We hire out machines to growers with tabletop strawberries, and in season they can't find enough pickers. I want a robot arm on its own stand that finds ripe berries with a camera, holds each one by the stem, cuts it free without touching the fruit and carries it to a tray. Plan on 300 a year. Hirers will knock these about, and they'll go in and out of vans all summer. Our technician has to be able to swap a dead joint at the grower's place with hand tools.

The fruit hangs about 1.2 m above the floor, on stems about 2 mm thick. At that height the arm has to cut stems 450 mm out from its own upright axis. It should carry 0.6 kg at the tool and turn every joint at 180 degrees a second. We'll want other tools on it later, so the tool face follows ISO 9409-1-50-4-M6. It may take up 750 mm square of floor and weigh 70 kg at most, and it must not tip when somebody pushes the outstretched arm with 100 N at fruit height. Power is an ordinary 230 V socket, 600 W at most. The air is damp and gets to 35 °C; expect splashes, but no hosing down.

People will be working right next to it. One press of a stop button on the machine has to stop the arm and hold it where it is, even if the software has hung. Starting again should only be possible from outside the arm's reach, and a site must be able to wire in its own gate switch or scanner. No finger may get on to whatever does the cutting.

---

**From the stem back to the shoulder**

A stem can hang anywhere and lean any way, so I need three axes to place the tool and three to turn it. With five, the arm could not always keep the camera above the fruit and the cut across the stem. The stand puts the arm's mounting face at 750 mm and the shoulder axis at 993 mm, some 200 mm below the fruit, so the arm works upward under the leaves.

The upper arm is 200 mm. The forearm is 227.6 mm with an 87 mm offset at the elbow, which lets it fold back beside the upper arm. From the elbow to the wrist centre is √(87² + 227.6²) = 244 mm, so the wrist reaches 444 mm from the shoulder. The cut is another 61.5 + 88.5 = 150 mm along the tool.

The payload alone asks 0.6 × 9.81 × 0.594 = 3.5 N m of the shoulder at full stretch. The arm's own weight matters far more. With it I estimate 22 N m, to be confirmed on the first arm.

**One joint, in two sizes**

I want a technician to change a joint as a unit, so every joint but the wrist pitch is a self-contained module with motor, gear, brake, encoders and driver board. Strain wave gears are short and leave the middle hollow for wires. The alternative is leads looped outside each joint, but three axes make a whole turn each way, and six sets of loops would catch in the plants.

A size 14 gear bears a mean load of only 7.7 N m, so the shoulder needs size 17, which bears 27. A 50 mm frameless motor gives 0.3 N m. At 120:1 and 73% efficiency that is 26 N m against 22. At 100:1 it would be 21.9, with nothing in hand. 180°/s is 30 rpm, so this motor runs at 3600 rpm, its rated speed. Base, shoulder and elbow share the module.

The three outer joints carry far less: the payload 150 mm from the wrist is 0.9 N m. A 38 mm motor with a size 14 gear at 100:1 gives 7.5 N m, and the rest is margin for the tool, acceleration and knocks.

The brakes are spring-applied. The large one holds 0.3 × 120 = 36 N m, 1.6 times the shoulder's load.

Closing at full speed, it asks 49 N m of the gear, more than the motor's 37 N m peak. The eight M4 screws on the 34 mm output circle then each carry 49 / 0.017 / 8 = 360 N by friction. An M4 tightened to 4 kN holds about 600 N at a friction of 0.15.

Through each gear runs a 10.4 mm aluminium tube that turns with the output. In the first five, plus, signals and minus lie side by side, 6 mm wide in a 7.4 mm liner; the last has only the tool's cable. Rubber clamps grip them at the ends of the tube, so they twist in between and rub on no turning edge. At the wrist pitch joint a cable tie does this at one end.

**A wrist with no room for a module**

The wrist pitch gear starts 44 mm beside the wrist centre. A whole small module would put its driver board 69 mm further out, at 113 mm, before any parts or cover, and that bulk would push through the foliage. I keep the gear in the forearm's head and stand the motor 92 mm back, joined by a 1:1 toothed belt under a cover. The head then ends at 91 mm. The belt pulls 0.32 / 0.0127 = 25 N at the motor's peak. The price is a belt to tension and a separate encoder board, and this joint is slower to change than the others.

**Making the links and modules**

The six links are hollow, curved and closed round the modules. At 300 a year I choose A356 sand castings with milled mouths. Steel dies for six shapes are hard to justify at this volume, and milling from solid would turn most of each block into chips. Sand asks for walls of at least 3.2 mm, thicker where the metal runs far. That makes the arm about 8.5 kg by estimate, which is heavier than strength requires.

Housings, caps and flanges are turned from 6061, and the rotor shafts from 303 stainless with ground journals. Printed PA12 serves for the forearm cover, gripper housing, wire guides and blade guard. Plates and bands are cut from sheet. Motors, gears, brakes, bearings, boxes and switchgear are bought.

**Cutting stems and not fingers**

Two fingers close 8 mm each on racks driven by one pinion. Foam pads hold the stem, and just above them a blade meets an acetal anvil, so the berry stays hanging from the pads. The geared motor's 0.35 N m on a 4.5 mm pitch radius is 78 N, or 39 N a finger. I estimate 27 N for cutting a 2 mm stem and squeezing the pads, and 41 N with friction. The cut therefore draws briefly on the motor's 0.7 N m peak, which is 78 N a finger.

An open blade would cut whoever cleans the gripper. A printed guard sheathes it, with the edge 3.2 mm deep in a throat 4 mm wide. The stem passes and a finger does not.

With the jaws open, the anvil's way into the guard is a second gap. The anvil is 2.8 mm thick, and 0.6 of play and 0.5 of lead-in make the gap 3.9 mm high, with the edge 3 mm behind its lip. A 4 mm anvil would make it 5.1, and behind a slot that high ISO 13857 asks 10 mm. To lie that deep, the blade is set back 1 mm and the anvil reaches 1 mm further, so the stem has to give 1 mm toward the blade.

**Keeping it upright**

A 100 N push at 1.2 m is 120 N m, and the stretched arm adds 22. With 66 kg on feet 700 mm apart, the stand resists with 66 × 9.81 × 0.35 = 227 N m. A 650 mm plate, 12 mm thick, would make 62 kg and leave the feet 590 mm apart, which gives 179. I estimate that an emergency stop at full speed asks about 150 N m, and that would be close.

The weight belongs low. The 750 mm square, 10 mm floor plate is 44 kg of the total. At 6 mm the machine would resist with only 166 N m. An 80 × 80 × 3 mm tube carries the arm, with the control box hung behind it. The stand needs no anchors, but the plate has holes for M12 ones where a site wants them.

**Power, stopping and service**

A 24 V supply feeds the drives through two contactors. The controller limits the drives to 20 A; logic and brakes take 1.4 and 0.7 A, so 22.1 × 24 = 530 W. When the large joints stop together, a chopper puts the energy into a 2.7 ohm resistor, 27² / 2.7 = 270 W.

The stop button opens both channels of a safety relay. That drops the contactors and the one rail that feeds the brakes and gate drivers, so the arm stops and holds whatever the processors do. An M12 socket takes the site's gate switch or scanner.

The reset button has its own box on a 5 m lead. Left loose, it could be pulled in and pressed beside the arm. So it has a plate on its back, and two worm-drive bands, not in the model yet, come with it. With a screwdriver our technician clamps it to a post at least 2.5 m from the arm's upright axis. The trolley can bring the stand nearer to that post, so the distance has to be measured again after every move, and the box clamped further off if it is too short.

Assembly runs from the base outward: module into link, screws, output flange, next link. Thin bands cover most seams. To change a joint, the technician peels the band, takes off the next link, undoes the module and draws it out on 100 mm of spare wire.

**Against the brief**

- Reach: met. The camera's lead runs outside the arm, and while it is plugged in the controller stops the elbow at 125° from folded. The wrist then reaches 424 mm, which at fruit height is √(424² − 207²) = 370 mm out, and the cut 520 mm. With the tool pointing straight out and level, the roll limit leaves the camera 5° off upright. This lead is the design's main compromise, as it narrows every axis and can snag.
- 0.6 kg: met statically, 26 N m against an estimated 22. 180°/s: met on the three outer joints, which need 30 × 100 = 3000 rpm of motors rated for 40 / 0.1 = 400 rad/s, or 3820 rpm. Not shown on the large ones: they need all of their rated 3600 rpm, and the wires take some of the 24 V. That drop has to be worked out, and the supply's voltage raised if they fall short.
- Tool face: bolt circle, dowel and recess diameter are met. The recess depth is missed, at 3.5 mm where the standard has 6, because the tool's circuit board lies behind it. Longer spigots will not seat. The face is also 78 mm across where the standard has 63, so a tool that centres on the outside won't fit.
- Floor: met, 750 mm. Mass: not shown. My estimate of 66 kg is too near 70 to rely on until the first machine is weighed, scanner included. If it is too heavy, the floor plate has to be thinner. Push: met, 227 N m against 142.
- 230 V: met. 600 W: to be tested, since 530 W at 90% supply efficiency is 589 W from the socket. If it draws over 600, the controller's 20 A limit has to come down.
- Damp, splashes and 35 °C: to be tested. The joints have seals and the fan a filter. I expect the control box to run 9 to 13 K above the room on 60 W of heat. At full load the supply loses 59 W and the logic 34, which makes 14 to 20 K, or up to 55 °C inside. Whether the supply and the computer bear that has to be worked out before release.
- Stop and hold, site safeguard: met in the circuit, to be proved on the first machine. People right beside the moving arm: missed, since I haven't worked out how hard it can strike somebody. Restart from outside the reach: to be tested on each site, and again whenever the stand is moved. The arm reaches 0.6 m, so somebody at the edge of its reach is still 2.5 - 0.6 = 1.9 m from the reset box, about twice an arm's length. Finger protection: missed. A finger can't enter the 4 mm throat or the anvil's 3.9 mm gap, and the edge lies 3 mm behind them, where ISO 13857 asks 2. But the two cross, and there it is √(4² + 3.9²) = 5.6 mm from corner to corner. Behind a round hole that wide the standard asks 5 mm, so a soft fingertip might still bulge to the edge.
- Finding ripe fruit, clean cuts on 2 mm stems without touching it, and survival of knocks and vans: to be tested. Carrying to a tray: not shown, as the model has no tray yet. Its place has to be set within the reach that the camera's lead leaves. The stand has no wheels or handles. With two wheels at the plate's edge, a handle at the other would carry half the 66 kg. So each machine goes out with a four-wheeled trolley that jacks it up by its plate, 25 mm off the floor, and the van gets a ramp. The trolley stays off the machine; it and the ramp still have to be drawn.
- Joint change with hand tools: to be tested at a grower's place. Hex keys undo the joints' screws, but the leads have to be threaded again, and the wrist pitch joint is the slow one.
- 300 a year: the processes suit it.

**Next**

The model that follows has none of these changes yet. Its release waits for all three.

1. Put a scanner on every machine, in series with the site's own safeguard, until the arm's blow is proved harmless. It costs picking time. I have to work out how far the arm runs on when it is stopped, how to watch every side of the stand between the tables' legs, and how the relay takes a second scanner. The last 4 kg are for it, to be confirmed by weighing the first machine, and only 11 W are left.
2. Keep fingertips off the edge where the throat and the anvil's way cross. Either the edge goes 5 mm deep, for which the gripper's fingers have to close further apart, or a shutter covers it while the jaws are open. Test it with the jaws open and closing.
3. Lengthen the tool flange for a 6 mm recess and a 63 mm rim; the tool moves out with it. The leads to camera and gripper then need new loops, and the wrist's swing past the forearm has to be worked out again.

design.py (build123d, millimetres) builds the pieces and their assembly, and ends with product, the parts list, where each made piece names the folder of its shop programs. Its other words: bodies: what moves as one, the first standing still; joins: how the copies of a body hold; joints: a tree, each at 0 in the pose drawn; stops: copies that meet at the end of a range; couples: gears, screws, belts and cables; cables: drawn only; order: each copy with the way it comes from, and how far; show: about six seconds of the product at work; yearly: how many are made in a year; spec: the ratings, loads, sizes and flows of such a product; drives: what moves each axis; tools: tool points with their payload; unit: two parts of one bought reducer or screw. Part 1 of 5:

FILE: design.py
"""Strawberry harvesting robot: a six-axis arm with camera and stem gripper, on a stand with its switchgear."""
import functools
import math
from types import SimpleNamespace as Sizes

from build123d import *


# ---- Axes
MOUNT_HEIGHT = 750  # floor to the foot's mounting face
SHOULDER_HEIGHT = 243.3
UPPER_ARM = 200
ELBOW_OFFSET = 87
FOREARM = 227.6
FLANGE_REACH = 61.5
SHOULDER_ANGLE, ELBOW_ANGLE, WRIST_ANGLE = 90, 35, 90  # from upright, from folded, from straight
WRIST_SWING = 124  # each way from straight

# ---- Screws and fits
PITCH = {2: 0.4, 2.5: 0.45, 3: 0.5, 4: 0.7, 5: 0.8, 6: 1, 12: 1.75}
CLEAR = {2: 2.4, 2.5: 2.9, 3: 3.4, 4: 4.5, 5: 5.5, 6: 6.6}
SLIP = 0.04  # off the shaft of every pilot and bonded seat
LEAD = 0.5  # lead-in chamfer
SUNK_HEAD = 2.24  # ISO 10642 head, in diameters


# ---- Joint modules. Z points to the output; z = 0 is the front of the gear's outer ring.
def module(**given):
    m = Sizes(**given)
    m.floor = 4 - m.ring  # of the flexspline's cup
    m.back = -(m.ring + m.spline)  # the gear's rear face
    m.wall = m.back - 8.5  # rear of the housing's bearing wall
    m.winding = m.wall - 1  # front of the stator
    m.rear = m.winding - m.stator_length - 2.5  # the housing's rear face
    m.cap = m.rear - CAP_THICK
    m.board = m.cap - STANDOFF_LENGTH
    m.shaft_end = m.cap - 13.5
    m.head = m.barrel / 2 - 1  # radius of the seam screws' heads
    return m


CAP_THICK, CAP_PILOT, STANDOFF_LENGTH = 7, 1.5, 17
LARGE = module(barrel=85, seat=76, cored=72, body=63, gear=62, ring=14, spline=8, hub=46, flex=43.2, ratio=120, tie_pcd=56, ties=8, tie_start=22.5,
               tie_length=50, stator=50, stator_bore=34, stator_length=16.5, pilot=50, seat_front=-12, seat_rear=-23, host_end=-8, host_row=-15.5,
               flange_rear=-5, flange_front=5, next_end=-7, next_row=-1, seam_screws=8, seam_start=22.5, pin_angle=0,
               output_pcd=34, output_screws=8, output_thread=4, output_seat=5)
SMALL = module(barrel=78, seat=69, cored=65, body=55, gear=55, ring=12, spline=6, hub=39, flex=35.6, ratio=100, tie_pcd=49, ties=6, tie_start=0,
               tie_length=45, stator=38, stator_bore=26, stator_length=15, pilot=44, seat_front=-14, seat_rear=-21, host_end=-2,
               flange_rear=1, flange_front=7, next_end=-1, next_row=4, seam_screws=6, seam_start=0, pin_angle=30,
               output_pcd=28, output_screws=6, output_thread=3, output_seat=4)
OUTPUT_FACE, OUTPUT_PILOT = 1, 18
PILOT_TOP, CLAMP_ROOM = OUTPUT_FACE + 2, 0.8  # the head of the output's trunk clamp is caught between pilot and flange
MOUNT_PCD, MOUNT_SCREWS, MOUNT_START, MOUNT_CLEAR = 62.5, 4, 45, 57  # axial screws of the small modules
PIN, PIN_LENGTH, PIN_WAY = 3, 6, 3.1  # one spring pin clocks each module in its link, and the next link on it
PIN_PROUD, MOUNT_PIN_DEPTH, MOUNT_PIN_ANGLE = 1.5, 3.5, 90
V_RING_SECTION, V_RING_BODY, V_RING_FITTED = 5, 5.5, 7  # V-55A and V-60A
BEARING_BORE, BEARING_OD, BEARING_WIDTH = 15, 24, 5  # 6802
BEARING_SEAT = BEARING_OD + 0.02  # the front ring is bonded in, the rear one slides on its wave spring
SEAL_OD, SEAL_WIDTH, SPRING_FITTED = 21, 3, 0.7
NOSE_SEAL, NOSE_SEAL_OD = 13, 19  # in the flexspline's boss; it runs on the shaft's nose and keeps the grease out of its bore
SHAFT_BORE, SHAFT_END, SHAFT_FLAT, ROTOR_SEAT, ROTOR_COLLAR, CAM_WIDTH = 11, 14, 6.5, 17.5, 20, 6
END_WINDING, AIR_GAP, WALL_POCKET = 3.5, 0.4, (29, 47, 6)
TUBE_OD, TUBE_BORE, TUBE_FRONT, TUBE_BODY, TUBE_PROUD = 10, 8, -2, 10.4, 0.3
WIRE, SIGNAL_WIRE, WIRE_PITCH = 2, 1.8, 2  # the trunk: plus, signals and minus side by side
LINER_BORE, LINER_OD, LINER_LENGTH, WRIST_LINER_LENGTH, LINER_PROUD = 7.4, 8.1, 68, 37, 0.2
CLAMP_SLOT, CLAMP_SHANK, CLAMP_HEAD, CLAMP_COLLAR = (5.8, 1.6), 3.2, (12.5, 0.9), (9.4, 4)  # a rubber grommet grips the trunk at each end of a tube; its collar lines the flange's hole
CLAMP_TURNS = [90, 0, 90, 0, 90, 90]  # of the slot in each output, to suit the trunk's next bend
GUIDE_FOOT, GUIDE_THICK, GUIDE_LEG, BARRIER = 6.2, 2, 3, (9, 1, 7)  # the wire guide on each driver board, and its wall between the lugs
OUTPUT_RING, OUTPUT_RING_BACK, OUTPUT_RING_FACE, CODE_RING_FACE, TUBE_BUSH = 18, -13.8, -15.6, -14.6, 2  # from the rear cap
# The output's head sees 49 to 154 mT and needs 40; a table takes out the ellipse. Its bush's play adds 0.5 degrees, of the 1.5 within which the motor's turn is found.
OUTPUT_HEAD, MOTOR_HEAD = 8, 10.7  # radii at which the two rings are read
BRAKE_OD, BRAKE_LENGTH, BRAKE_PCD, BRAKE_START, BRAKE_THREAD = 36, 11, 31, 90, 5.8
MODULE_TURNS = [0, 180, 90, 90, -90, -90]  # each driver's inlet faces the wires that reach it
LEAD_RADIUS, LEAD_HOLE, LEAD_ANGLES, PHASE_WIRE, PHASE_PITCH = 19.8, 3.2, (76.5, 90, 103.5), 2.1, 4.6  # each of the motor's wires has its own sleeved hole in the cap
STANDOFF_PCD, STANDOFF_START, STANDOFF_THREAD, STANDOFF_TAPPED = 44, 30, 4, 8
DRIVER_D, DRIVER_HOLE, BOARD_THICK = 52, 11, 1.6
POWER_X, POWER_Y = -16.5, 4.6  # the driver board's two power terminals, minus at +y
SIGNAL_IN, SIGNAL_OUT, HEAD_PLUG, MOTOR_PADS, BRAKE_PLUG = (-9.4, 0), (15, 0), (21.2, 0), (0, -20.3), (18.6, 10.8)  # its sockets; the last two lie under it

# ---- Bands over the seams
BAND_THICK, BAND_GAP, BAND_PLAY = 0.5, 0.6, 0.3
GREY_BAND, SILVER_BAND = 37, 23  # their room between two links; each is 0.5 narrower
GREY_START, ELBOW_BAND_START, FOREARM_BAND_START = -26, -19.5, -14  # in the module's z

# ---- Where each gear's front lies, in the link that carries it
J1_Z, J2_X, J3_X, J4_Z, J5_Y, J6_X = 158, 70, 51.5, 78, 44, 42
WALL, RUN_WALL = 3.2, 3.4  # of the cast links; thicker where the melt has far to run
BIG, SLIM = LARGE.barrel / 2, SMALL.barrel / 2

# ---- Flowing links. A row is a section square to the link's plane of symmetry: its inner point (u, v), its outer
# point (u, v), half its width, its fullness (2 is an ellipse), where its widest line lies between the two, its wall.
SHOULDER_FOOT, SHOULDER_SIDE = J1_Z + GREY_START + GREY_BAND - SHOULDER_HEIGHT, J2_X + GREY_START - SILVER_BAND
SHOULDER_ROWS = [(BIG, SHOULDER_FOOT, -BIG, SHOULDER_FOOT, BIG, 2, 0.5, 5), (BIG, -71, -BIG, -66, BIG, 2, 0.5, 4), (39, -64, -BIG, -36, BIG, 2, 0.5, WALL),
                 (22.5, -55, -BIG, -29, BIG, 2, 0.5, WALL), (13.5, -BIG, -40.5, 28, BIG, 2, 0.5, WALL), (19.5, -BIG, -15, BIG, BIG, 2, 0.5, WALL),
                 (20, -BIG, 8, BIG, BIG, 2, 0.5, WALL), (SHOULDER_SIDE, -BIG, SHOULDER_SIDE, BIG, BIG, 2, 0.5, 3.5)]
NECK_RELIEF = 77  # the long neck is cored out behind its seat
ARM_ROOT, ARM_TIP = J2_X + GREY_START + GREY_BAND, J3_X - ELBOW_BAND_START
UPPER_ARM_ROWS = [(ARM_ROOT, BIG, ARM_ROOT, -BIG, BIG, 2, 0.5, 5), (84, BIG, 89, -BIG, BIG, 2, 0.5, 4), (91, BIG, 119, -BIG, BIG, 2, 0.5, RUN_WALL),
                  (97, 47, 146, -23, 40, 2, 0.5, RUN_WALL), (98, 56, 147, 20, 36, 2.1, 0.5, RUN_WALL), (98, 75, 147, 62, 33, 2.2, 0.5, RUN_WALL),
                  (97, 100, 147, 100, 31, 2.2, 0.5, RUN_WALL), (96, 125, 147, 138, 33, 2.2, 0.5, RUN_WALL), (94, 144, 147, 182, 38, 2.4, 0.5, RUN_WALL),
                  (91, 154, 147, 230, 41, 2.2, 0.5, RUN_WALL), (84, UPPER_ARM - BIG, 121, UPPER_ARM + BIG, BIG, 2, 0.5, RUN_WALL),
                  (76, UPPER_ARM - BIG, 84, UPPER_ARM + BIG, BIG, 2, 0.5, 6), (ARM_TIP, UPPER_ARM - BIG, ARM_TIP, UPPER_ARM + BIG, BIG, 2, 0.5, 6)]
ELBOW_SIDE, ELBOW_END, ELBOW_ROUND, ELBOW_BLEND, ELBOW_CROWN = J3_X - ELBOW_BAND_START - SILVER_BAND, -43, 27, 10, 100
ELBOW_TIP = J4_Z + FOREARM_BAND_START
ELBOW_ROWS = [(8, 26, 8, -26, 27, 2, 0.5, WALL), (22, 29, 22, -29, 31, 2, 0.5, WALL), (38, 31, 42, -32, 32, 2, 0.5, WALL), (45, 35, 72, -34, 33, 2, 0.5, WALL),
              (48, 42, 114, -29, 38, 2.1, 0.5, WALL), (ELBOW_OFFSET - SLIM, 49, ELBOW_OFFSET + SLIM, 8, SLIM, 2, 0.5, WALL),
              (ELBOW_OFFSET - SLIM, 58, ELBOW_OFFSET + SLIM, 48, SLIM, 2, 0.5, WALL), (ELBOW_OFFSET - SLIM, ELBOW_TIP, ELBOW_OFFSET + SLIM, ELBOW_TIP, SLIM, 2, 0.5, WALL)]
FOREARM_ROOT, HEAD_TOP = J4_Z + FOREARM_BAND_START + SILVER_BAND - FOREARM, 91
FOREARM_ROWS = [(-SLIM, FOREARM_ROOT, SLIM, FOREARM_ROOT, SLIM, 2, 0.5, 5), (-SLIM, -137, SLIM, -138, SLIM, 2, 0.5, 4), (-37, -124, 62, -134, 40, 2.2, 0.5, WALL),
                (-31, -102, 87, -119, 41, 2.6, 0.6, WALL), (-19, -76, HEAD_TOP, -92, 41, 2.6, 0.6, WALL), (4, -58, HEAD_TOP, -66, 40, 2.4, 0.48, WALL),
                (28, -52, HEAD_TOP, -44, SLIM, 2.1, 0.28, WALL), (28, -24, HEAD_TOP, -22, SLIM, 2.1, 0.28, WALL), (28, 0, HEAD_TOP, 0, SLIM, 2.1, 0.28, WALL)]
WRIST_FRONT, WRIST_TOP = J6_X - 1, J5_Y - 1
WRIST_ROWS = [(WRIST_FRONT, SLIM, WRIST_FRONT, -SLIM, SLIM, 2, 0.5, RUN_WALL), (40.7, SLIM, 30, -SLIM, SLIM, 2, 0.5, RUN_WALL), (40.2, 39.3, -6, -SLIM, SLIM, 2, 0.5, RUN_WALL),
              (39.6, 39.9, -42, -33, SLIM, 2, 0.5, RUN_WALL), (39.2, 40.8, -54, 4, SLIM, 2, 0.5, RUN_WALL), (SLIM, 42, -43, 31, SLIM, 2, 0.5, RUN_WALL),
              (SLIM, WRIST_TOP, -SLIM, WRIST_TOP, SLIM, 2, 0.5, RUN_WALL)]
SHELF, WRIST_WAY, WRIST_NOTCH = 8, 38, (-18, 30)  # the ledges that small modules are screwed to; the wires' way below J5

# ---- Wrist drive in the forearm
HEAD_UNDER, HEAD_STEP, DECK, DECK_THICK, COVER_WALL = WRIST_TOP + 0.5, -54, 65, 6, 2.5
STEP_SWEEP, SWEEP_LENGTH, SWING_PLAY = WRIST_SWING - 90, 50, 1.5  # the step's corners are swept back, and clear the tool flange at both ends of the wrist's swing
HEAD_RECESS, HEAD_RECESS_TOP, HEAD_OPENING = 70, 47, 42
BELT_SPAN, BELT_WIDTH, PULLEY_PITCH_D, PULLEY_Y, PULLEY_WIDTH = 92, 6, 25.46, 70.5, 8  # GT2, 40 teeth, 264 long
PLATE_THICK, MOTOR_NOSE, MOTOR_NOSE_LENGTH, MOTOR_OPENING = 3, 30, 5, 58
INPUT_BEARING_WIDTH = 7  # 3802
PLATE_SCREWS = [(x, z) for x in (-17, 17) for z in (-49, -63)]
COVER_SCREWS = [(x, z) for x in (-27, 27) for z in (-32, -57)]
COVER_SEAT, WIRE_HOLE, WIRE_HOLE_Z = 4, 9, -58
WRIST_SEAL, WRIST_SEAL_CORD, WRIST_SEAL_DEPTH = 71, 2, 1.25  # a greased O-ring, squeezed 12% on the wrist's rim
ENCODER_BOARD, ENCODER_BOARD_Z, ENCODER_PLUG_Z = (23, 51, 1), -14, -25
ENCODER_POSTS = [(x, -35) for x in (-8, 8)]  # between the belt's strands
TRUNK_TIE_Z, TRUNK_TIE_SPAN, TRUNK_TIE_HOLE, TIE_STRAP = -18.5, 9, 3, (2.5, 1)  # the trunk is tied down on the encoder board

# ---- Holders of the camera lead
STRAP_Y, STRAP_WIDTH, STRAP_THICK = 86, 12, 1.5  # round the upper arm's waist
SADDLE_AT, SADDLE = (93.5, 2), (8, 10)  # on the strap's inner side
CLIP_AT, CLIP_REACH, CLIP_WIDTH, CLIP_THICK = (-38, 73, -45), 8.5, 8, 1  # on a boss of the forearm's cover
EAR_AT, EAR, EAR_HOLE = (60, 21), 16, 8  # on the camera's bracket

# ---- Foot
FOOT_WIDTH, FOOT_REAR, FOOT_FRONT, FOOT_HEIGHT, FOOT_ROUND, DRAFT = 128, -78, 52, 86, 62, 1
FLOOR_THICK, RIM_WIDTH, RIM_HEIGHT, FOOT_BOSS, PANEL_FACE, PANEL_WALL = 3, 8, 4, (15, 14), -76, 4.5
FOOT_BOLTS = [(-56, -60), (56, -60), (-53, 8), (53, 8)]
FLOOR_SCREWS = [(-56, -30), (56, -30), (0, 44)]
FLOOR_FLANGE, FLOOR_FLANGE_Y, FLANGE_SCREWS = (145, 80), -32, [(x, -62) for x in (-68, 68)]
FOOT_DOWEL, FOOT_DOWELS = 4, [(x, -11) for x in (-60, 60)]
DOWEL_WAY, DOWEL_SLOT = FOOT_DOWEL + 0.03, 1  # one dowel places the foot; the other stands in a slot so much longer than wide, and only clocks it
RESISTOR, RESISTOR_Y, RESISTOR_SCREWS, RESISTOR_LUG, CUT_OUT = (49, 14.2, 14.8), 23.5, (39.7, 21.4), 2.2, (20, 8, 5)
PANEL, PANEL_Z, PANEL_THICK, WINDOW = (116, 74), 45, 10, (80, 48)  # thick enough to bring the plugs' nuts into the junction box
PANEL_SCREWS = [(x, y) for x in (-53, 53) for y in (-31, 31)]
SOCKETS, PLUG_HEIGHT = [(-18, 12), (-18, -12), (18, 0)], 28  # power, stop circuit, Ethernet
SPACERS, SPACER_LENGTH = [(x, y) for x in (-32, 32) for y in (-19, 19)], 2
GASKET, GASKET_WIDTH, GASKET_THICK = (92, 66), 9, 3  # foam, squeezed to the spacers' length (33%)
BASE_BOARD, BASE_BOARD_Y, BASE_STANDOFF = (76, 64), -22, 10
BASE_BOARD_HOLES = [(x, y) for x in (-33, 33) for y in (-27, 27)]
BASE_PLUGS = [(-22, -6), (-12, -24), (18, -24)]  # sockets on the base board, from the panel
BASE_TRUNK, BASE_SIGNAL, BASE_CHOPPER = (-20.5, 23), (-8, 27), (3, 26)  # to the arm, and to the braking resistor

# ---- Tool. Z points along it, X up; z = 0 is the flange's face.
# Bolt circle, recess and dowel as ISO 9409-1-50-4-M6; the recess is 3.5 deep where that has 6
TOOL_PCD, TOOL_RECESS, TOOL_RECESS_DEPTH, TOOL_DOWEL = 50, 31.5, 3.5, 6
TOOL_LENGTH, TOOL_ROOM, TOOL_FLOOR, TOOL_SOCKET_Z, TOOL_FLAT = 20, 41, -6, -7, 11
TOOL_GEAR = J6_X - FLANGE_REACH
TOOL_BOARD_D, TOOL_BOARD_THICK, TOOL_BOARD_SPACER, TOOL_BOARD_HOLES, TOOL_BOARD_PLUG = 39, 1, 1.5, [(-12, 0), (12, 0)], (0, -14.5)
TOOL_BOARD_INLET = (0, 6.5)
BRACKET_THICK, CAMERA, CAMERA_X, CAMERA_SCREWS = 4, (23, 99, 20), 97, 45
GRIPPER_D, GRIPPER_BASE, GRIPPER_FLANGE, GRIPPER_END, GRIPPER_WALL, GRIPPER_FRONT = 58, 10, 13, 70, 2.5, 3
GRIPPER_PILOT, GRIPPER_PCD, GRIPPER_START, GRIPPER_ENTRY, GRIPPER_SEAM = 75, 69, 30, 19, 49
GUIDE_Z, RACK_Z, GUIDE_SCREWS, GEARMOTOR_SCREWS = 52, 58, [(x, y) for x in (-17, 17) for y in (-11, 11)], [(0, -8.5), (0, 8.5)]
TOOTH, PINION_TEETH, PINION_WIDTH, BACKLASH = 0.5, 18, 6, 0.05
RACK_BACK, RACK_SPAN, RACK_HEIGHT, RACK_TEETH, LUG_X, LUG_Y = 12, (-3.5, 23), 6.9, (-2, 8), (6, 10.5), (14.8, 23)
KEEL_X, KEEL, GUIDE_PLAY, KEEPER_THICK, LUG_KEY = 7, 3, 0.1, 2, 1.5  # a rack's keel runs in a groove, under a steel plate; its lug is let into the finger
STROKE, FINGER_WIDTH, FINGER_FACE, FINGER_THICK, FINGER_FOOT, FINGER_TIP = 8, 25, 10.5, 4.5, 5, 97
FINGER_Z, FINGER_SCREWS = GRIPPER_END + 0.5, [(8.25, 17), (8.25, 21)]
PRINT_PLAY, OVERTRAVEL = 0.3, 0.8  # a side, against printed faces; the slots let the blade reach its anvil first
BLADE, BLADE_THICK, BLADE_ANGLE, BLADE_SCREWS, BLADE_THREAD = (7.5, 13), 0.8, 25, (85, 92), 6.5
GUARD_WALL, GUARD_NOSE, GUARD_LIP, MOUTH, THROAT, THROAT_DEPTH = 1.5, 7, 2, 12, 4, 3.2  # the edge lies that deep in a throat as wide as a thick stem
NOSE_LEAD, LIP_LEAD, GUARD_RAMP = 0.7, 0.5, 1.5  # the guard's flared mouth leads the anvil in, wherever the racks' play leaves it
ANVIL_FACE, TOE_IN = 2.8, 0.1  # centred on the blade, which cuts either way up; the tip lands first
EDGE_BACK = 1  # the edge is set back so far from the middle of the jaws, and the anvil reaches out to it
PAD = (18, 16, 3)  # foam: squeezed by a sixth when the blade lands, by half on a 2 mm stem

# ---- Boxes. Z points to the lid; z = 0 is the back.
JUNCTION, JUNCTION_DEPTH, JUNCTION_LID, JUNCTION_Z, JUNCTION_SCREWS, BOX_WALL = 113, 46, 8, 36, 95, 2.5
ENTRY, ENTRY_PITCH, ENTRY_DEPTH, BUSH_X = 24, 36, 21, 30
CONTROL, CONTROL_DEPTH, CONTROL_LID, CONTROL_BACK, CONTROL_TOP = (246, 286), 88, 37, -73, -23
CONTROL_SCREWS, CONTROL_BOLTS, CONTROL_BOSS = (220, 246), (180, 250), 6
GLAND_DEPTH, SIDE_GLANDS, BOTTOM_GLANDS = 47, (72, -12), (-85, -45, -5)
# The fan's opening is 3500 mm2, its guard's 2800, the two vents' 4400. Through the mats it moves 11 to 18 m3/h, so 60 W warm the box by 9 to 13 K.
FAN, FAN_THICK, FAN_SCREWS, FAN_X, FILTER_THICK, VENT, VENT_X, VENT_PITCH = 70, 15, 61.5, 45, 6, (16, 210), 108, 5
SITE_DEPTH, RESET_GLAND_X, SAFEGUARD_X = 70, -65, -25  # a second row of entries in the bottom
STOP_BOX, STOP_DEPTH, STOP_LID, STOP_AT, STOP_GLAND = (48, 60), 41, 11, (64, 45), 29
STOP_BOLTS, STOP_SCREWS, STOP_BEVEL, STOP_NOTCH = [(-10, -18), (10, 18)], (38, 50), 4, 6
CHASSIS, CHASSIS_THICK, FAN_NOTCH = (196, 268), 4, (FAN + 6, 17)  # the plate lifts out past the fan
SUPPLY_AT, COMPUTER_AT, RAIL_AT, RAIL_LENGTH = (0, -62), (45, 60), (-47.5, 58), 100
SUPPLY_SCREWS, COMPUTER_SCREWS, RAIL_SCREWS = (186, 80), (70, 100), 82
RAIL_UNITS = {"Circuit breaker-1": (18, 84, 70), "Safety relay-1": (22.5, 96, 90), "Contactor-1": (17.5, 84, 66), "Contactor-2": (17.5, 84, 66),
              "Drive fuse-1": (8.2, 60, 56), "Logic fuse-1": (6.2, 60, 56), "Brake fuse-1": (6.2, 60, 56)}  # width, height, depth
RAIL_GAP = 0.4
RESET_AT = (-760, -200)  # the reset station lies outside the arm's reach, on a 5 m lead that is drawn short
RESET_PLATE, RESET_BANDS, RESET_NOTCH = (48, 104, 6), 82, (6, 13)  # on the reset box's back; two bands 12 wide hold it on a post
GROMMET_CABLES, GROMMET_GRIP = {"Wide": 8, "Medium": 6.5, "Narrow": 4.5}, 0.4  # each is cut so much under its cable

# ---- Stand
ARM_PLATE, ARM_PLATE_Y = (156, 132, 15), -13
COLUMN, COLUMN_WALL, HANGER, FLOOR_PLATE, FEET_PITCH, FOOT_PAD = 80, 3, (210, 30, 6), (750, 10), 700, 25
FOOT_STUD, FOOT_NUT, ANCHOR, ANCHOR_PITCH = 12, 6, 14, 480  # levelling feet; holes for M12 floor anchors, where a site wants them
HANGER_EARTH = (55, 0)
COLUMN_Y = CONTROL_BACK + HANGER[2] + COLUMN / 2
COLUMN_LENGTH = MOUNT_HEIGHT - ARM_PLATE[2] - FLOOR_PLATE[1] - FOOT_PAD

UP, DOWN = (Align.CENTER, Align.CENTER, Align.MIN), (Align.CENTER, Align.CENTER, Align.MAX)
CUT, FLIP = Mode.SUBTRACT, Rot(180, 0, 0)


# ================================================================ features
def chamfered(points):
    """Corners (diameter, z) or (diameter, z, chamfer) as plain points."""
    out = []
    for before, here, after in zip(points[-1:] + points[:-1], points, points[1:] + points[:1]):
        if len(here) == 2:
            out.append(tuple(here))
            continue
        for other in (before, after):
            share = here[2] / math.hypot((other[0] - here[0]) / 2, other[1] - here[1])
            out.append((here[0] + (other[0] - here[0]) * share, here[1] + (other[1] - here[1]) * share))
    return out


def half_section(*points):
    """The sketch of a round piece's half section, to be revolved about Z."""
    with BuildSketch(Plane.XZ) as half:
        Polygon(*[(d / 2, z) for d, z in chamfered(list(points))], align=None)
    return half.sketch


def turned(*points):
    """The same as a solid, for features that stand off the piece's own axis."""
    return Solid.revolve(half_section(*points).face(), 360, Axis.Z)


def ring(bore, outside, z0, z1):
    return half_section((bore, z0), (outside, z0), (outside, z1), (bore, z1))


def polar(radius, angle):
    return radius * math.cos(math.radians(angle)), radius * math.sin(math.radians(angle))


def circle_of(count, pcd, start=0):
    return [polar(pcd / 2, start + 360 * k / count) for k in range(count)]


def corners_of(width, height):
    return [(x * width / 2, y * height / 2) for x in (-1, 1) for y in (-1, 1)]


def on(points, z=0, turn=Rot()):
    return [Pos(x, y, z) * turn for x, y in points]


def around(count, radius, z, start=0):
    """Places on a cylinder, with their Z pointing outward."""
    return [Rot(0, 0, start + 360 * k / count) * Pos(radius, 0, z) * Rot(0, 90, 0) for k in range(count)]


def drilled(places, d, depth):
    with Locations(*places):
        Cylinder(d / 2, depth, align=DOWN, mode=CUT)


def tapped(places, d, depth):
    """A blind thread, drilled two pitches deeper."""
    with Locations(*places):
        add(turned((0, 0), (d, 0), (d, -depth), (d - PITCH[d], -depth), (d - PITCH[d], -depth - 2 * PITCH[d]), (0, -depth - 2 * PITCH[d])), mode=CUT)


def sunk(places, d, depth, above=1):
    """Clearance and countersink for an ISO 10642 screw whose head's top lies at each place."""
    cone = (SUNK_HEAD * d - CLEAR[d]) / 2
    with Locations(*places):
        add(turned((0, above), (SUNK_HEAD * d + 2 * above, above), (CLEAR[d], -cone), (CLEAR[d], -depth), (0, -depth)), mode=CUT)


def d_bore(d, flat):
    with BuildSketch() as bore:
        Circle(d / 2)
        with Locations((flat, 0)):
            Rectangle(d, d, align=(Align.MIN, Align.CENTER), mode=CUT)
    return bore.sketch


def slab(width, height, radius, z=0):
    with BuildSketch(Plane.XY.offset(z)) as plan:
        RectangleRounded(width, height, radius)
    return plan.sketch


def blend(rows, t):
    """The row at t (0 to 1) on the cubic B-spline that the rows control."""
    spans = len(rows) - 3
    knots = [0] * 3 + [k / spans for k in range(spans + 1)] + [1] * 3
    first = max(min(int(t * spans), spans - 1), 0)
    near = rows[first:first + 4]
    for level in (1, 2, 3):
        shares = [(t - knots[first + k + level]) / (knots[first + k + 4] - knots[first + k + level]) for k in range(4 - level)]
        near = [[a + (b - a) * s for a, b in zip(p, q)] for p, q, s in zip(near, near[1:], shares)]
    return near[0]


def skin_point(rows, t, turn):
    u0, v0, u1, v1, half, full, widest, _ = blend(rows, t)
    c, s = math.cos(turn), math.sin(turn)
    size = (abs(c) ** full + abs(s) ** full) ** (1 / full)
    share = widest - c / size / 2 + (0.5 - widest) * (c / size) ** 2
    return Vector(u0 + (u1 - u0) * share, v0 + (v1 - v0) * share, half * s / size)


def flowing(rows, plane, hollow=False, domed=False):
    """A smooth link lofted through its rows, or the room inside its walls. domed: the last section sweeps round to close the end."""
    count, step, net = 4 * len(rows), 0.001, []
    for t in (k / count for k in range(count + 1)):
        net.append([])
        across = skin_point(rows, t, math.pi) - skin_point(rows, t, 0)
        sense = math.copysign(1, across.cross(skin_point(rows, t + step, math.pi) - skin_point(rows, t - step, math.pi)).Z)
        for turn in (math.pi * k / 20 for k in range(21)):
            point = skin_point(rows, t, turn)
            if hollow:
                along = skin_point(rows, t + step, turn) - skin_point(rows, t - step, turn) if 0 < t < 1 else Vector(0, 0, sense).cross(across)
                about = skin_point(rows, t, turn + step) - skin_point(rows, t, turn - step)
                point += along.cross(about).normalized() * sense * blend(rows, t)[7]
            net[-1].append(point)
    upper = Face.make_surface_from_array_of_points(net, tol=0.03, min_deg=3, max_deg=5)
    faces = [upper, upper.mirror(Plane.XY)]
    for row in (net[0], net[-1]):
        rim = [face.edges().sort_by_distance(Vector(row[10].X, row[10].Y, side * row[10].Z))[0] for face, side in zip(faces, (1, -1))]
        faces.append(Face.revolve(rim[0], 180, Axis.X.reverse()) if domed and row is net[-1] else Face(Wire(rim)))
    return plane * Solid(Shell(faces)).fix()


def mouth(gear, m, host, length, pin, end=None):
    """Where a link takes a module's housing (host) or its output flange, whose pin lies at that angle. Z points out of the link; z = 0 is the end face."""
    end = (m.host_end if host else m.next_end) if end is None else end
    row = getattr(m, "host_row" if host else "next_row", None)
    return Sizes(at=gear * Pos(0, 0, end) * (Rot() if host else FLIP), m=m, length=length and abs(length - end), depth=abs((m.seat_rear if host else m.flange_front) - end),
                 neck=m.barrel - 2 * BAND_THICK - (SLIP if host else 2 * BAND_PLAY), row=length and row and abs(row - end), pin=pin if host else -pin)


def add_neck(o):
    with Locations(o.at):
        add(turned((0, 0), (o.neck, 0, LEAD), (o.neck, -o.length), (0, -o.length)))


def seam_places(o):
    return [o.at * p for p in around(o.m.seam_screws, o.m.head, -o.row, o.m.seam_start)]


def mount_pin(o):
    return o.at * Pos(*polar(MOUNT_PCD / 2, o.pin), -o.depth)


def bore_seat(o):
    """With radial screws the module's pin runs into a slot of the neck; with axial ones the pin stands in the seat's floor."""
    with Locations(o.at):
        add(turned((0, 1), (o.m.seat + 2 * LEAD + 2, 1), (o.m.seat, -LEAD), (o.m.seat, -o.depth), (0, -o.depth)), mode=CUT)
    if o.row:
        sunk(seam_places(o), 3, 5, above=0.5)
        with Locations(o.at * Rot(0, 0, o.pin) * Pos(o.m.head - 2, 0, 0)):
            Box(8, PIN_WAY, o.row + PIN - 1, align=DOWN, mode=CUT)
    else:
        drilled([mount_pin(o)], PIN, MOUNT_PIN_DEPTH)


def mount_places(o):
    return [o.at * p for p in on(circle_of(MOUNT_SCREWS, MOUNT_PCD, MOUNT_START), -o.depth)]


def core_end(o, d, depth):
    return o.at * Solid.make_cylinder(d / 2, depth + 1, Plane.XY.offset(-depth))


# Each gear's frame in the link that carries it, and in the link that it turns.
TO_X, TO_Y = Rot(0, 90, 0), Rot(-90, 0, 0)
J1_IN_FOOT, J1_IN_SHOULDER = Pos(0, 0, J1_Z), Pos(0, 0, J1_Z - SHOULDER_HEIGHT)
J2_IN_SHOULDER = Pos(J2_X, 0, 0) * TO_X
J3_IN_ELBOW = Pos(J3_X, 0, 0) * Rot(0, -90, 0)
J3_IN_UPPER_ARM = Pos(0, UPPER_ARM, 0) * J3_IN_ELBOW
J4_IN_ELBOW, J4_IN_FOREARM = Pos(0, ELBOW_OFFSET, J4_Z), Pos(0, 0, J4_Z - FOREARM)
J5_IN_FOREARM = Pos(0, J5_Y, 0) * Rot(90, 0, 0)
J5_MOTOR = Pos(0, PULLEY_Y - LEAD - SMALL.back, -BELT_SPAN) * TO_Y
J6_IN_WRIST = Pos(J6_X, 0, 0) * TO_X

FOOT_MOUTH = mouth(J1_IN_FOOT, LARGE, True, GREY_START, MODULE_TURNS[0])
SHOULDER_MOUTHS = mouth(J1_IN_SHOULDER, LARGE, False, GREY_START + GREY_BAND, LARGE.pin_angle), mouth(J2_IN_SHOULDER, LARGE, True, GREY_START - SILVER_BAND, MODULE_TURNS[1])
UPPER_ARM_MOUTHS = mouth(J2_IN_SHOULDER, LARGE, False, GREY_START + GREY_BAND, LARGE.pin_angle), mouth(J3_IN_UPPER_ARM, LARGE, True, ELBOW_BAND_START, MODULE_TURNS[2])
ELBOW_MOUTHS = mouth(J3_IN_ELBOW, LARGE, False, ELBOW_BAND_START + SILVER_BAND, LARGE.pin_angle), mouth(J4_IN_ELBOW, SMALL, True, FOREARM_BAND_START, MODULE_TURNS[3] + MOUNT_PIN_ANGLE)
FOREARM_MOUTH = mouth(J4_IN_FOREARM, SMALL, False, FOREARM_BAND_START + SILVER_BAND, SMALL.pin_angle)
WRIST_MOUTHS = mouth(J5_IN_FOREARM, SMALL, False, 0, MOUNT_PIN_ANGLE, J5_Y - WRIST_TOP), mouth(J6_IN_WRIST, SMALL, True, 0, MODULE_TURNS[5] + MOUNT_PIN_ANGLE, WRIST_FRONT - J6_X)
FLANGE_ROOM, FLANGE_ROOM_DEPTH = SMALL.seat + 1, 6  # lets the tool's side turn in the wrist's mouth


# ================================================================ cast links
def foot_plan(z, inset=0, rear=None):
    """The foot's D-shaped outline at height z, drawn in by its draft and by inset."""
    inset += (z - FLOOR_THICK) * math.tan(math.radians(DRAFT))
    rear = FOOT_REAR + inset if rear is None else rear
    with BuildSketch(Plane.XY.offset(z)) as plan:
        with Locations((0, rear)):
            Rectangle(FOOT_WIDTH - 2 * inset, FOOT_FRONT - inset - rear, align=(Align.CENTER, Align.MIN))
        fillet(plan.vertices().group_by(Axis.Y)[-1], FOOT_ROUND - inset)
        fillet(plan.vertices().group_by(Axis.Y)[0], 4)
    return plan.sketch


@functools.cache
def foot_skin(bottom=FLOOR_THICK):
    top = J1_Z + GREY_START
    with BuildPart() as skin:
        loft([foot_plan(bottom), foot_plan(FOOT_HEIGHT)], ruled=True)
        fillet(skin.edges().group_by(Axis.Z)[-1], 2)
        root = LARGE.barrel + 2 * (top - FOOT_HEIGHT) * math.tan(math.radians(DRAFT))
        revolve(half_section((0, FOOT_HEIGHT), (root, FOOT_HEIGHT), (LARGE.barrel, top), (0, top)), Axis.Z)
        fillet(skin.edges().filter_by(GeomType.CIRCLE).filter_by(lambda e: abs(e.radius - root / 2) < 0.01), 5)
    return skin.part


@functools.cache
def foot_room():
    rim, roof, neck = FLOOR_THICK + RIM_HEIGHT, FOOT_HEIGHT - WALL, J1_Z + GREY_START - 2
    with BuildPart() as room:
        loft([foot_plan(z, WALL, PANEL_FACE + PANEL_WALL) for z in (rim, roof)], ruled=True)
        fillet(room.edges().group_by(Axis.Z)[-1], 3)
        fillet(room.edges().group_by(Axis.Z)[0], 1.4)
        loft([foot_plan(z, RIM_WIDTH) for z in (-2, rim)], ruled=True)
        with Locations(on(FOOT_BOLTS + FLOOR_SCREWS, -3)):
            Cylinder(FOOT_BOSS[0] / 2, FLOOR_THICK + FOOT_BOSS[1] + 3, align=UP, mode=CUT)
        revolve(half_section((0, roof), (LARGE.barrel - 2 * WALL + 8, roof), (LARGE.barrel - 2 * WALL + 1, roof + 4), (LARGE.barrel - 2 * WALL, neck - 8),
                             (LARGE.cored, neck), (LARGE.cored, J1_Z), (0, J1_Z)), Axis.Z)
    return room.part


PANEL_IN_FOOT = Pos(0, PANEL_FACE, PANEL_Z) * Rot(90, 0, 0)


def make_foot():
    with BuildPart() as foot:
        add(foot_skin())
        add_neck(FOOT_MOUTH)
        add(foot_room(), mode=CUT)
        bore_seat(FOOT_MOUTH)
        with Locations(PANEL_IN_FOOT):
            Box(2 * FOOT_WIDTH, 2 * FOOT_HEIGHT, 5, align=UP, mode=CUT)
        extrude(PANEL_IN_FOOT * slab(*WINDOW, 6), -PANEL_WALL - 1, mode=CUT)
        drilled([PANEL_IN_FOOT * p for p in on(PANEL_SCREWS)], 3, PANEL_WALL + 2)
        tapped(on(FOOT_BOLTS, FLOOR_THICK, FLIP), 6, 10)
        tapped(on(FLOOR_SCREWS, FLOOR_THICK, FLIP), 3, 8)
    return foot.part


@functools.cache
def shoulder_skin():
    return flowing(SHOULDER_ROWS, Plane.XZ)


@functools.cache
def shoulder_room():
    j2 = SHOULDER_MOUTHS[1]
    relief = j2.at * turned((0, -j2.depth - 3), (j2.m.cored - 1, -j2.depth - 3), (NECK_RELIEF, -j2.depth - 7), (NECK_RELIEF, -j2.length - 1), (0, -j2.length - 1))
    return flowing(SHOULDER_ROWS, Plane.XZ, hollow=True).fuse(relief, *(core_end(o, o.m.cored, o.length + 0.5) for o in SHOULDER_MOUTHS))


def make_shoulder():
    with BuildPart() as shoulder:
        add(shoulder_skin())
        for o in SHOULDER_MOUTHS:
            add_neck(o)
        add(shoulder_room(), mode=CUT)
        for o in SHOULDER_MOUTHS:
            bore_seat(o)
    return shoulder.part


@functools.cache
def upper_arm_skin():
    return flowing(UPPER_ARM_ROWS, Plane.XY)


@functools.cache
def upper_arm_room():
    return flowing(UPPER_ARM_ROWS, Plane.XY, hollow=True).fuse(*(core_end(o, o.m.cored, o.length + 0.5) for o in UPPER_ARM_MOUTHS))


def make_upper_arm():
    with BuildPart() as arm:
        add(upper_arm_skin())
        for o in UPPER_ARM_MOUTHS:
            add_neck(o)
        add(upper_arm_room(), mode=CUT)
        for o in UPPER_ARM_MOUTHS:
            bore_seat(o)
    return arm.part


def elbow_barrel(wall, side):
    """Half section of the barrel about J3, drafted both ways from x = 0."""
    slope = math.tan(math.radians(DRAFT))
    belly = BIG + ELBOW_SIDE * slope - wall
    with BuildSketch(Plane.XY) as half:
        Polygon((ELBOW_END + wall, 0), (ELBOW_END + wall, -belly - ELBOW_END * slope), (0, -belly), (side, side * slope - belly), (side, 0), align=None)
        fillet(half.vertices().sort_by(Axis.Y)[0], ELBOW_CROWN)
        fillet(half.vertices().group_by(Axis.X)[0].sort_by(Axis.Y)[0], ELBOW_ROUND - wall)
    return half.sketch


@functools.cache
def elbow_skin():
    with BuildPart() as skin:
        revolve(elbow_barrel(0, ELBOW_SIDE), Axis.X)
        add(flowing(ELBOW_ROWS, Plane.YZ))
        crease = skin.edges().filter_by(GeomType.BSPLINE).filter_by(lambda e: abs((e @ 0.5).X) > 1 and (e @ 0.5).Y < BIG + 2)
        fillet(crease, ELBOW_BLEND)
    return skin.part


@functools.cache
def elbow_room():
    j3, j4 = ELBOW_MOUTHS
    with BuildPart() as room:
        add(flowing(ELBOW_ROWS, Plane.YZ, hollow=True))
        with Locations(j4.at * Pos(0, 0, -j4.depth - SHELF)):
            Cylinder(SLIM + 6, 30, align=UP, mode=CUT)
        revolve(elbow_barrel(WALL, ELBOW_SIDE - 6), Axis.X)
        add([core_end(j3, LARGE.cored, j3.length + 7), core_end(j4, SMALL.cored, j4.depth - 2), core_end(j4, MOUNT_CLEAR - 4, j4.depth + SHELF + 1)])
    return room.part


def make_elbow():
    j3, j4 = ELBOW_MOUTHS
    with BuildPart() as elbow:
        add(elbow_skin())
        add_neck(j3)
        add_neck(j4)
        add(elbow_room(), mode=CUT)
        bore_seat(j3)
        bore_seat(j4)
        drilled([j4.at], MOUNT_CLEAR, j4.depth + SHELF + 0.5)
        drilled(mount_places(j4), 3, SHELF + 0.5)
    return elbow.part


@functools.cache
def forearm_skin():
    return flowing(FOREARM_ROWS, Plane.YZ, domed=True)


def on_deck(points, y=DECK):
    return [Pos(x, y, z) * TO_Y for x, z in points]


def step_line(behind=0):
    """The step under the forearm's head as (x, z), or the line that lies so far behind it."""
    sin, cos = math.sin(math.radians(STEP_SWEEP)), math.cos(math.radians(STEP_SWEEP))
    z = HEAD_STEP - behind
    knee = (-z * cos - SLIM - SWING_PLAY - behind) / sin
    half = [(knee, z), (knee + SWEEP_LENGTH * cos, z - SWEEP_LENGTH * sin)]
    return [(-x, z) for x, z in reversed(half)] + half


def wrist_space(wall=0):
    """What the forearm leaves free for the wrist to swing in, grown by a wall."""
    step = step_line(wall)
    with BuildPart() as space:
        with BuildSketch(Plane.XZ.offset(-HEAD_UNDER - wall)):
            Polygon(*step, (step[-1][0], 100), (step[0][0], 100), align=None)
        extrude(amount=100)
    return space.part


@functools.cache
def forearm_room():
    with BuildPart() as room:
        add(flowing(FOREARM_ROWS, Plane.YZ, hollow=True, domed=True))
        with Locations((0, 0, HEAD_STEP - WALL)):
            Box(200, 200, 200, align=UP, mode=CUT)
        add(wrist_space(WALL), mode=CUT)
        with Locations(on_deck([(0, 0)], DECK - DECK_THICK)):
            Box(200, 400, 100, align=UP, mode=CUT)
        add(core_end(FOREARM_MOUTH, SMALL.cored, FOREARM_MOUTH.length + 0.5))
        with Locations(on_deck([(0, -BELT_SPAN)], DECK - DECK_THICK - 1)):
            Cylinder(MOTOR_OPENING / 2 - 2, DECK_THICK + 4, align=UP)
    return room.part


UNDER_HEAD = Pos(0, HEAD_UNDER, 0) * Rot(90, 0, 0)


def make_forearm():
    with BuildPart() as forearm:
        add(forearm_skin())
        with Locations(on_deck([(0, 0)])):
            Box(200, 400, 100, align=UP, mode=CUT)
        add(wrist_space(), mode=CUT)
        add_neck(FOREARM_MOUTH)
        add(forearm_room(), mode=CUT)
        bore_seat(FOREARM_MOUTH)
        ledge, recess = SMALL.back, J5_Y - HEAD_RECESS_TOP
        with Locations(J5_IN_FOREARM):
            add(turned((0, 1), (HEAD_RECESS, 1), (HEAD_RECESS, recess), (SMALL.gear + SLIP, recess, LEAD), (SMALL.gear + SLIP, ledge), (HEAD_OPENING, ledge),
                       (HEAD_OPENING, -30), (0, -30)), mode=CUT)
        drilled([UNDER_HEAD], WRIST_SEAL + 2 * WRIST_SEAL_CORD, WRIST_SEAL_DEPTH)
        drilled(on_deck(circle_of(SMALL.ties, SMALL.tie_pcd)), CLEAR[3], DECK_THICK)
        drilled(on_deck([(0, -BELT_SPAN)]), MOTOR_OPENING, DECK_THICK + 0.5)
        drilled(on_deck([(0, WIRE_HOLE_Z)]), WIRE_HOLE, 14)
        tapped(on_deck(PLATE_SCREWS + COVER_SCREWS), 3, 7)
        tapped(on_deck(ENCODER_POSTS), 2.5, STANDOFF_THREAD + 0.7)
    return forearm.part


CLIP_ON_COVER = Pos(*CLIP_AT) * Rot(0, -90, 0) * Rot(0, 0, 90)


def make_forearm_cover():
    with BuildPart() as bosses:
        with Locations(on_deck(COVER_SCREWS)):
            Cylinder(4.5, HEAD_TOP - DECK, align=UP)
    with BuildPart() as room:
        add(flowing([(*row[:7], COVER_WALL) for row in FOREARM_ROWS], Plane.YZ, hollow=True, domed=True))
        add(bosses.part, mode=CUT)
    with BuildPart() as cover:
        add(forearm_skin())
        with Locations(on_deck([(0, 0)])):
            Box(200, 400, 200, align=DOWN, mode=CUT)
        add(room.part, mode=CUT)
        with Locations(CLIP_ON_COVER):
            Cylinder(4.5, 12, align=DOWN)
        drilled([CLIP_ON_COVER], 2.2, 9)
        drilled(on_deck(COVER_SCREWS, HEAD_TOP), 6.2, HEAD_TOP - DECK - COVER_SEAT)
        drilled(on_deck(COVER_SCREWS, HEAD_TOP), CLEAR[3], HEAD_TOP - DECK)
    return cover.part


@functools.cache
def wrist_skin():
    return flowing(WRIST_ROWS, Plane.XY)


@functools.cache
def wrist_room():
    j5, j6 = WRIST_MOUTHS
    with BuildPart() as room:
        add(flowing(WRIST_ROWS, Plane.XY, hollow=True))
        with Locations(*(o.at * Pos(0, 0, -o.depth - SHELF) for o in WRIST_MOUTHS)):
            Box(200, 200, 100, align=UP, mode=CUT)
        add([core_end(j5, WRIST_WAY, j5.depth + SHELF + 6), core_end(j6, SMALL.cored, j6.depth - 2), core_end(j6, MOUNT_CLEAR - 4, j6.depth + SHELF + 1)])
        add(Pos(WRIST_NOTCH[0], 0, 0) * core_end(j5, WRIST_NOTCH[1], j5.depth + SHELF + 1))
    return room.part


def make_wrist():
    j5, j6 = WRIST_MOUTHS
    with BuildPart() as wrist:
        add(wrist_skin())
        add(wrist_room(), mode=CUT)
        bore_seat(j5)
        bore_seat(j6)
        drilled([j6.at], FLANGE_ROOM, FLANGE_ROOM_DEPTH)
        drilled([j6.at], MOUNT_CLEAR, j6.depth + SHELF + 0.5)
        tapped(mount_places(j5), 3, 7.5)
        drilled(mount_places(j6), 3, SHELF + 0.5)
    return wrist.part


def make_band(barrel, room):
    """A rolled strip that is sprung over a seam's screws and taped down; it peels off to change the joint."""
    with BuildPart() as band:
        revolve(ring(barrel - 2 * BAND_THICK, barrel, 0, room - 0.5), Axis.Z)
        Box(barrel, BAND_GAP, 2 * room, align=(Align.MIN, Align.CENTER, Align.MIN), mode=CUT)
    return band.part


def make_grey_band():
    return make_band(LARGE.barrel, GREY_BAND)


def make_silver_band():
    return make_band(LARGE.barrel, SILVER_BAND)


def make_forearm_band():
    return make_band(SMALL.barrel, SILVER_BAND)


FLOOR_STANDOFFS = [(x, y + BASE_BOARD_Y) for x, y in BASE_BOARD_HOLES]
RESISTOR_HOLES = corners_of(*RESISTOR_SCREWS)[::3]
FLOOR_SUNK, FLOOR_TAPPED = FLOOR_SCREWS + FLOOR_STANDOFFS, [(x, y + RESISTOR_Y) for x, y in RESISTOR_HOLES]


def make_foot_floor():
    with BuildPart() as floor:
        extrude(foot_plan(FLOOR_THICK, 0, PANEL_FACE), -FLOOR_THICK)
        extrude(Pos(0, FLOOR_FLANGE_Y) * slab(*FLOOR_FLANGE, 6), FLOOR_THICK)
        drilled(on(FOOT_BOLTS, FLOOR_THICK), CLEAR[6], FLOOR_THICK)
        drilled(on(FLANGE_SCREWS, FLOOR_THICK), CLEAR[4], FLOOR_THICK)
        drilled(on(FOOT_DOWELS[:1], FLOOR_THICK), DOWEL_WAY, FLOOR_THICK)
        with BuildSketch():
            with Locations(FOOT_DOWELS[1]):
                SlotCenterToCenter(DOWEL_SLOT, DOWEL_WAY)
        extrude(amount=FLOOR_THICK, mode=CUT)
        drilled(on(FLOOR_TAPPED, FLOOR_THICK), 3, FLOOR_THICK)
        sunk(on(FLOOR_SUNK, 0.1, FLIP), 3, FLOOR_THICK)
    return floor.part

def make_brake_resistor():
    """Wire-wound in an aluminium case; floor and stand take its heat."""
    with BuildPart() as resistor:
        Box(*RESISTOR, align=UP)
        with Locations(on([(x, y / 2) for x, y in RESISTOR_HOLES])):
            Box(9, RESISTOR_SCREWS[1] / 2 + 6.6, RESISTOR_LUG, align=UP)
        with Locations(Pos(0, 0, RESISTOR[2] / 2) * TO_X):
            Cylinder(1, RESISTOR[0] + 22)
        drilled(on(RESISTOR_HOLES, RESISTOR_LUG), 3.2, RESISTOR_LUG)
    return resistor.part


def make_cut_out():
    """A thermal switch on the resistor's back, in series with it."""
    with BuildPart() as switch:
        extrude(slab(*CUT_OUT[:2], 2), CUT_OUT[2])
    return switch.part


def make_rear_panel():
    with BuildPart() as panel:
        extrude(slab(*PANEL, 4), PANEL_THICK)
        drilled(on(PANEL_SCREWS, PANEL_THICK), CLEAR[3], PANEL_THICK)
        drilled(on(SOCKETS, PANEL_THICK), 12, PANEL_THICK)
        tapped(on(SPACERS, PANEL_THICK), 3, 7)
    return panel.part


def make_panel_gasket():
    """Seals round the sockets and spacers, between the rear panel and the junction box. It is drawn free."""
    with BuildPart() as gasket:
        extrude(slab(*GASKET, GASKET_WIDTH + 2), GASKET_THICK)
        extrude(slab(GASKET[0] - 2 * GASKET_WIDTH, GASKET[1] - 2 * GASKET_WIDTH, 2), GASKET_THICK, mode=CUT)
    return gasket.part


def make_base_board():
    with BuildPart() as board:
        extrude(slab(*BASE_BOARD, 3), BOARD_THICK)
        drilled(on(BASE_BOARD_HOLES, BOARD_THICK), 3.2, BOARD_THICK)
    return board.part


# ================================================================ joint modules
def motor_bore(m, front):
    """The inside of a housing from its rear face: cap pilot, stator seat, bearing seat, seal seat."""
    stack = m.winding - END_WINDING
    pilot = [(m.pilot, m.rear + CAP_PILOT + END_WINDING + 0.5), (m.stator, m.rear + CAP_PILOT + END_WINDING + 0.5, LEAD)] if m.pilot > m.stator else []
    return [(m.pilot, m.rear, LEAD), *pilot, (m.stator, stack), (m.stator - 2, stack), (m.stator - 2, m.wall), (BEARING_SEAT, m.wall, 0.3),
            (BEARING_SEAT, m.wall + BEARING_WIDTH), (SEAL_OD, m.wall + BEARING_WIDTH), (SEAL_OD, front, 0.3)]


def housing_section(m):
    return [*motor_bore(m, m.back), (m.gear + SLIP, m.back), (m.gear + SLIP, m.seat_front, LEAD), (m.seat - SLIP, m.seat_front, 0.3),
            (m.seat - SLIP, m.seat_rear, LEAD), (m.body, m.seat_rear), (m.body, m.rear, LEAD)]


def tie_circle(m):
    return circle_of(m.ties, m.tie_pcd, m.tie_start)


MOUNT_CIRCLE, MOUNT_PIN = circle_of(MOUNT_SCREWS, MOUNT_PCD, MOUNT_START), polar(MOUNT_PCD / 2, MOUNT_PIN_ANGLE)
MOTOR_FACE_SCREWS, MOTOR_FACE_THREADS = (circle_of(3, SMALL.tie_pcd - 5, start) for start in (90, 90 - MODULE_TURNS[4]))
MOTOR_FACE = SMALL.back - MOTOR_NOSE_LENGTH
WRIST_MOTOR_SECTION = [*motor_bore(SMALL, SMALL.back), (MOTOR_NOSE - 0.2, SMALL.back, LEAD), (MOTOR_NOSE - 0.2, MOTOR_FACE), (SMALL.body, MOTOR_FACE, LEAD), (SMALL.body, SMALL.rear, LEAD)]


def rim_pin(m, row):
    return around(1, m.seat / 2, row, m.pin_angle)


def make_large_housing():
    m = LARGE
    with BuildPart() as housing:
        revolve(half_section(*housing_section(m)), Axis.Z)
        drilled(on(tie_circle(m), m.back), CLEAR[3], m.back - m.rear)
        revolve(ring(*WALL_POCKET[:2], m.wall, m.wall + WALL_POCKET[2]), Axis.Z, mode=CUT)
        drilled(around(m.seam_screws, m.seat / 2, m.host_row, m.seam_start), 3, 8)
        drilled(rim_pin(m, m.host_row), PIN, PIN_LENGTH - PIN_PROUD)
    return housing.part


def make_small_housing():
    m = SMALL
    with BuildPart() as housing:
        revolve(half_section(*housing_section(m)), Axis.Z)
        drilled(on(tie_circle(m), m.back), CLEAR[3], m.back - m.rear)
        drilled(on(MOUNT_CIRCLE, m.seat_front), CLEAR[3], m.seat_front - m.seat_rear)
        drilled(on([MOUNT_PIN], m.seat_front), PIN_WAY, m.seat_front - m.seat_rear)
    return housing.part


def make_wrist_motor_housing():
    with BuildPart() as housing:
        revolve(half_section(*WRIST_MOTOR_SECTION), Axis.Z)
        tapped(on(tie_circle(SMALL), SMALL.rear, FLIP), 3, 6)
        tapped(on(MOTOR_FACE_THREADS, MOTOR_FACE), 3, 6)
    return housing.part


def cap_section(m):
    lip, nose = m.rear - BEARING_WIDTH - SPRING_FITTED, m.rear + CAP_PILOT
    return [(SEAL_OD, m.cap, 0.3), (SEAL_OD, lip), (BEARING_SEAT, lip), (BEARING_SEAT, nose, 0.3), (m.pilot - SLIP, nose, 0.3), (m.pilot - SLIP, m.rear),
            (m.body, m.rear, 0.3), (m.body, m.cap, LEAD)]


BRAKE_CIRCLE, STANDOFF_CIRCLE = circle_of(3, BRAKE_PCD, BRAKE_START + 60), circle_of(3, STANDOFF_PCD, STANDOFF_START)
LEAD_HOLES = [polar(LEAD_RADIUS, angle) for angle in LEAD_ANGLES]
OUTPUT_DOWEL, OUTPUT_DOWEL_PROUD = 3, 4  # m6; it stands so far out of the output flange's gear side
OUTPUT_DOWEL_SEAT, OUTPUT_DOWEL_WAY = OUTPUT_DOWEL - 0.02, OUTPUT_DOWEL + 0.02  # pressed into the flange; it slides into the gear, which is ordered with that hole


def make_cap(m):
    with BuildPart() as cap:
        revolve(half_section(*cap_section(m)), Axis.Z)
        drilled(on(tie_circle(m), m.cap, FLIP), CLEAR[3], CAP_THICK + CAP_PILOT)
        drilled(on(LEAD_HOLES, m.cap, FLIP), LEAD_HOLE, CAP_THICK + CAP_PILOT)
        tapped(on(BRAKE_CIRCLE, m.cap, FLIP), 2, BRAKE_THREAD)
        tapped(on(STANDOFF_CIRCLE, m.cap, FLIP), 2.5, STANDOFF_THREAD + 0.7)
    return cap.part


def make_large_cap():
    return make_cap(LARGE)


def make_small_cap():
    return make_cap(SMALL)


JOURNAL, SEAL_TRACK, NOSE = BEARING_BORE + 0.01, BEARING_BORE - 0.08, NOSE_SEAL - 0.1  # ground; a bearing passes the seals' tracks without touching them
SHAFT_TIP = SHAFT_END - 0.02


def gear_end(m):
    """A shaft's nose, which reaches into the flexspline's seal, and its seat for the wave generator."""
    cam, tip = m.back + 0.5, m.floor - 0.5
    return [(SHAFT_BORE, tip, 0.2), (NOSE, tip, 0.4), (NOSE, cam + CAM_WIDTH), (SHAFT_TIP, cam + CAM_WIDTH, 0.2), (SHAFT_TIP, cam)]


def shaft_section(m):
    magnet, bearing = m.winding - 2.5, m.wall + BEARING_WIDTH
    return [*gear_end(m), (SEAL_TRACK, m.back + 0.5, 0.2), (SEAL_TRACK, bearing + 0.5), (JOURNAL, bearing), (JOURNAL, m.wall), (ROTOR_SEAT, m.wall),
            (ROTOR_SEAT, m.wall - 1.5), (ROTOR_COLLAR, m.wall - 1.5), (ROTOR_COLLAR, magnet), (ROTOR_SEAT, magnet), (ROTOR_SEAT, m.rear, 0.2), (JOURNAL, m.rear),
            (JOURNAL, m.cap - 0.5, 0.2), (SHAFT_TIP, m.cap - 0.5), (SHAFT_TIP, m.shaft_end, 0.3), (SHAFT_BORE, m.shaft_end, 0.3)]


def shaft_flats(m):
    return [(m.back + 0.5, m.back + 0.5 + CAM_WIDTH), (m.shaft_end, m.cap - 0.5)]


INPUT_REAR = J5_Y - PULLEY_Y
INPUT_SECTION = [*gear_end(SMALL), (ROTOR_SEAT, SMALL.back + 0.5, 0.2),
                 (ROTOR_SEAT, INPUT_REAR + INPUT_BEARING_WIDTH, 0.2), (JOURNAL, INPUT_REAR + INPUT_BEARING_WIDTH), (JOURNAL, INPUT_REAR, 0.2), (SHAFT_TIP, INPUT_REAR),
                 (SHAFT_TIP, INPUT_REAR - CAM_WIDTH, 0.3), (SHAFT_BORE, INPUT_REAR - CAM_WIDTH, 0.3)]
INPUT_FLATS = [shaft_flats(SMALL)[0], (INPUT_REAR - CAM_WIDTH, INPUT_REAR)]


def make_shaft(section, flats):
    with BuildPart() as shaft:
        revolve(half_section(*section), Axis.Z)
        for z0, z1 in flats:
            with Locations((SHAFT_FLAT, 0, z0)):
                Box(2, SHAFT_END, z1 - z0, align=(Align.MIN, Align.CENTER, Align.MIN), mode=CUT)
    return shaft.part


def make_large_rotor_shaft():
    return make_shaft(shaft_section(LARGE), shaft_flats(LARGE))


def make_small_rotor_shaft():
    return make_shaft(shaft_section(SMALL), shaft_flats(SMALL))


def make_wrist_input_shaft():
    return make_shaft(INPUT_SECTION, INPUT_FLATS)


def flange_section(m):
    rim = [(m.gear + 1, OUTPUT_FACE), (m.gear + 1, m.flange_rear, 0.3)] if m.flange_rear < OUTPUT_FACE else []
    return [(TUBE_OD, PILOT_TOP + CLAMP_ROOM), (OUTPUT_PILOT + 0.02, PILOT_TOP + CLAMP_ROOM), (OUTPUT_PILOT + 0.02, OUTPUT_FACE, 0.3), *rim, (m.seat - SLIP, m.flange_rear, 0.3),
            (m.seat - SLIP, m.flange_front, LEAD), (TUBE_OD, m.flange_front, 0.3)]
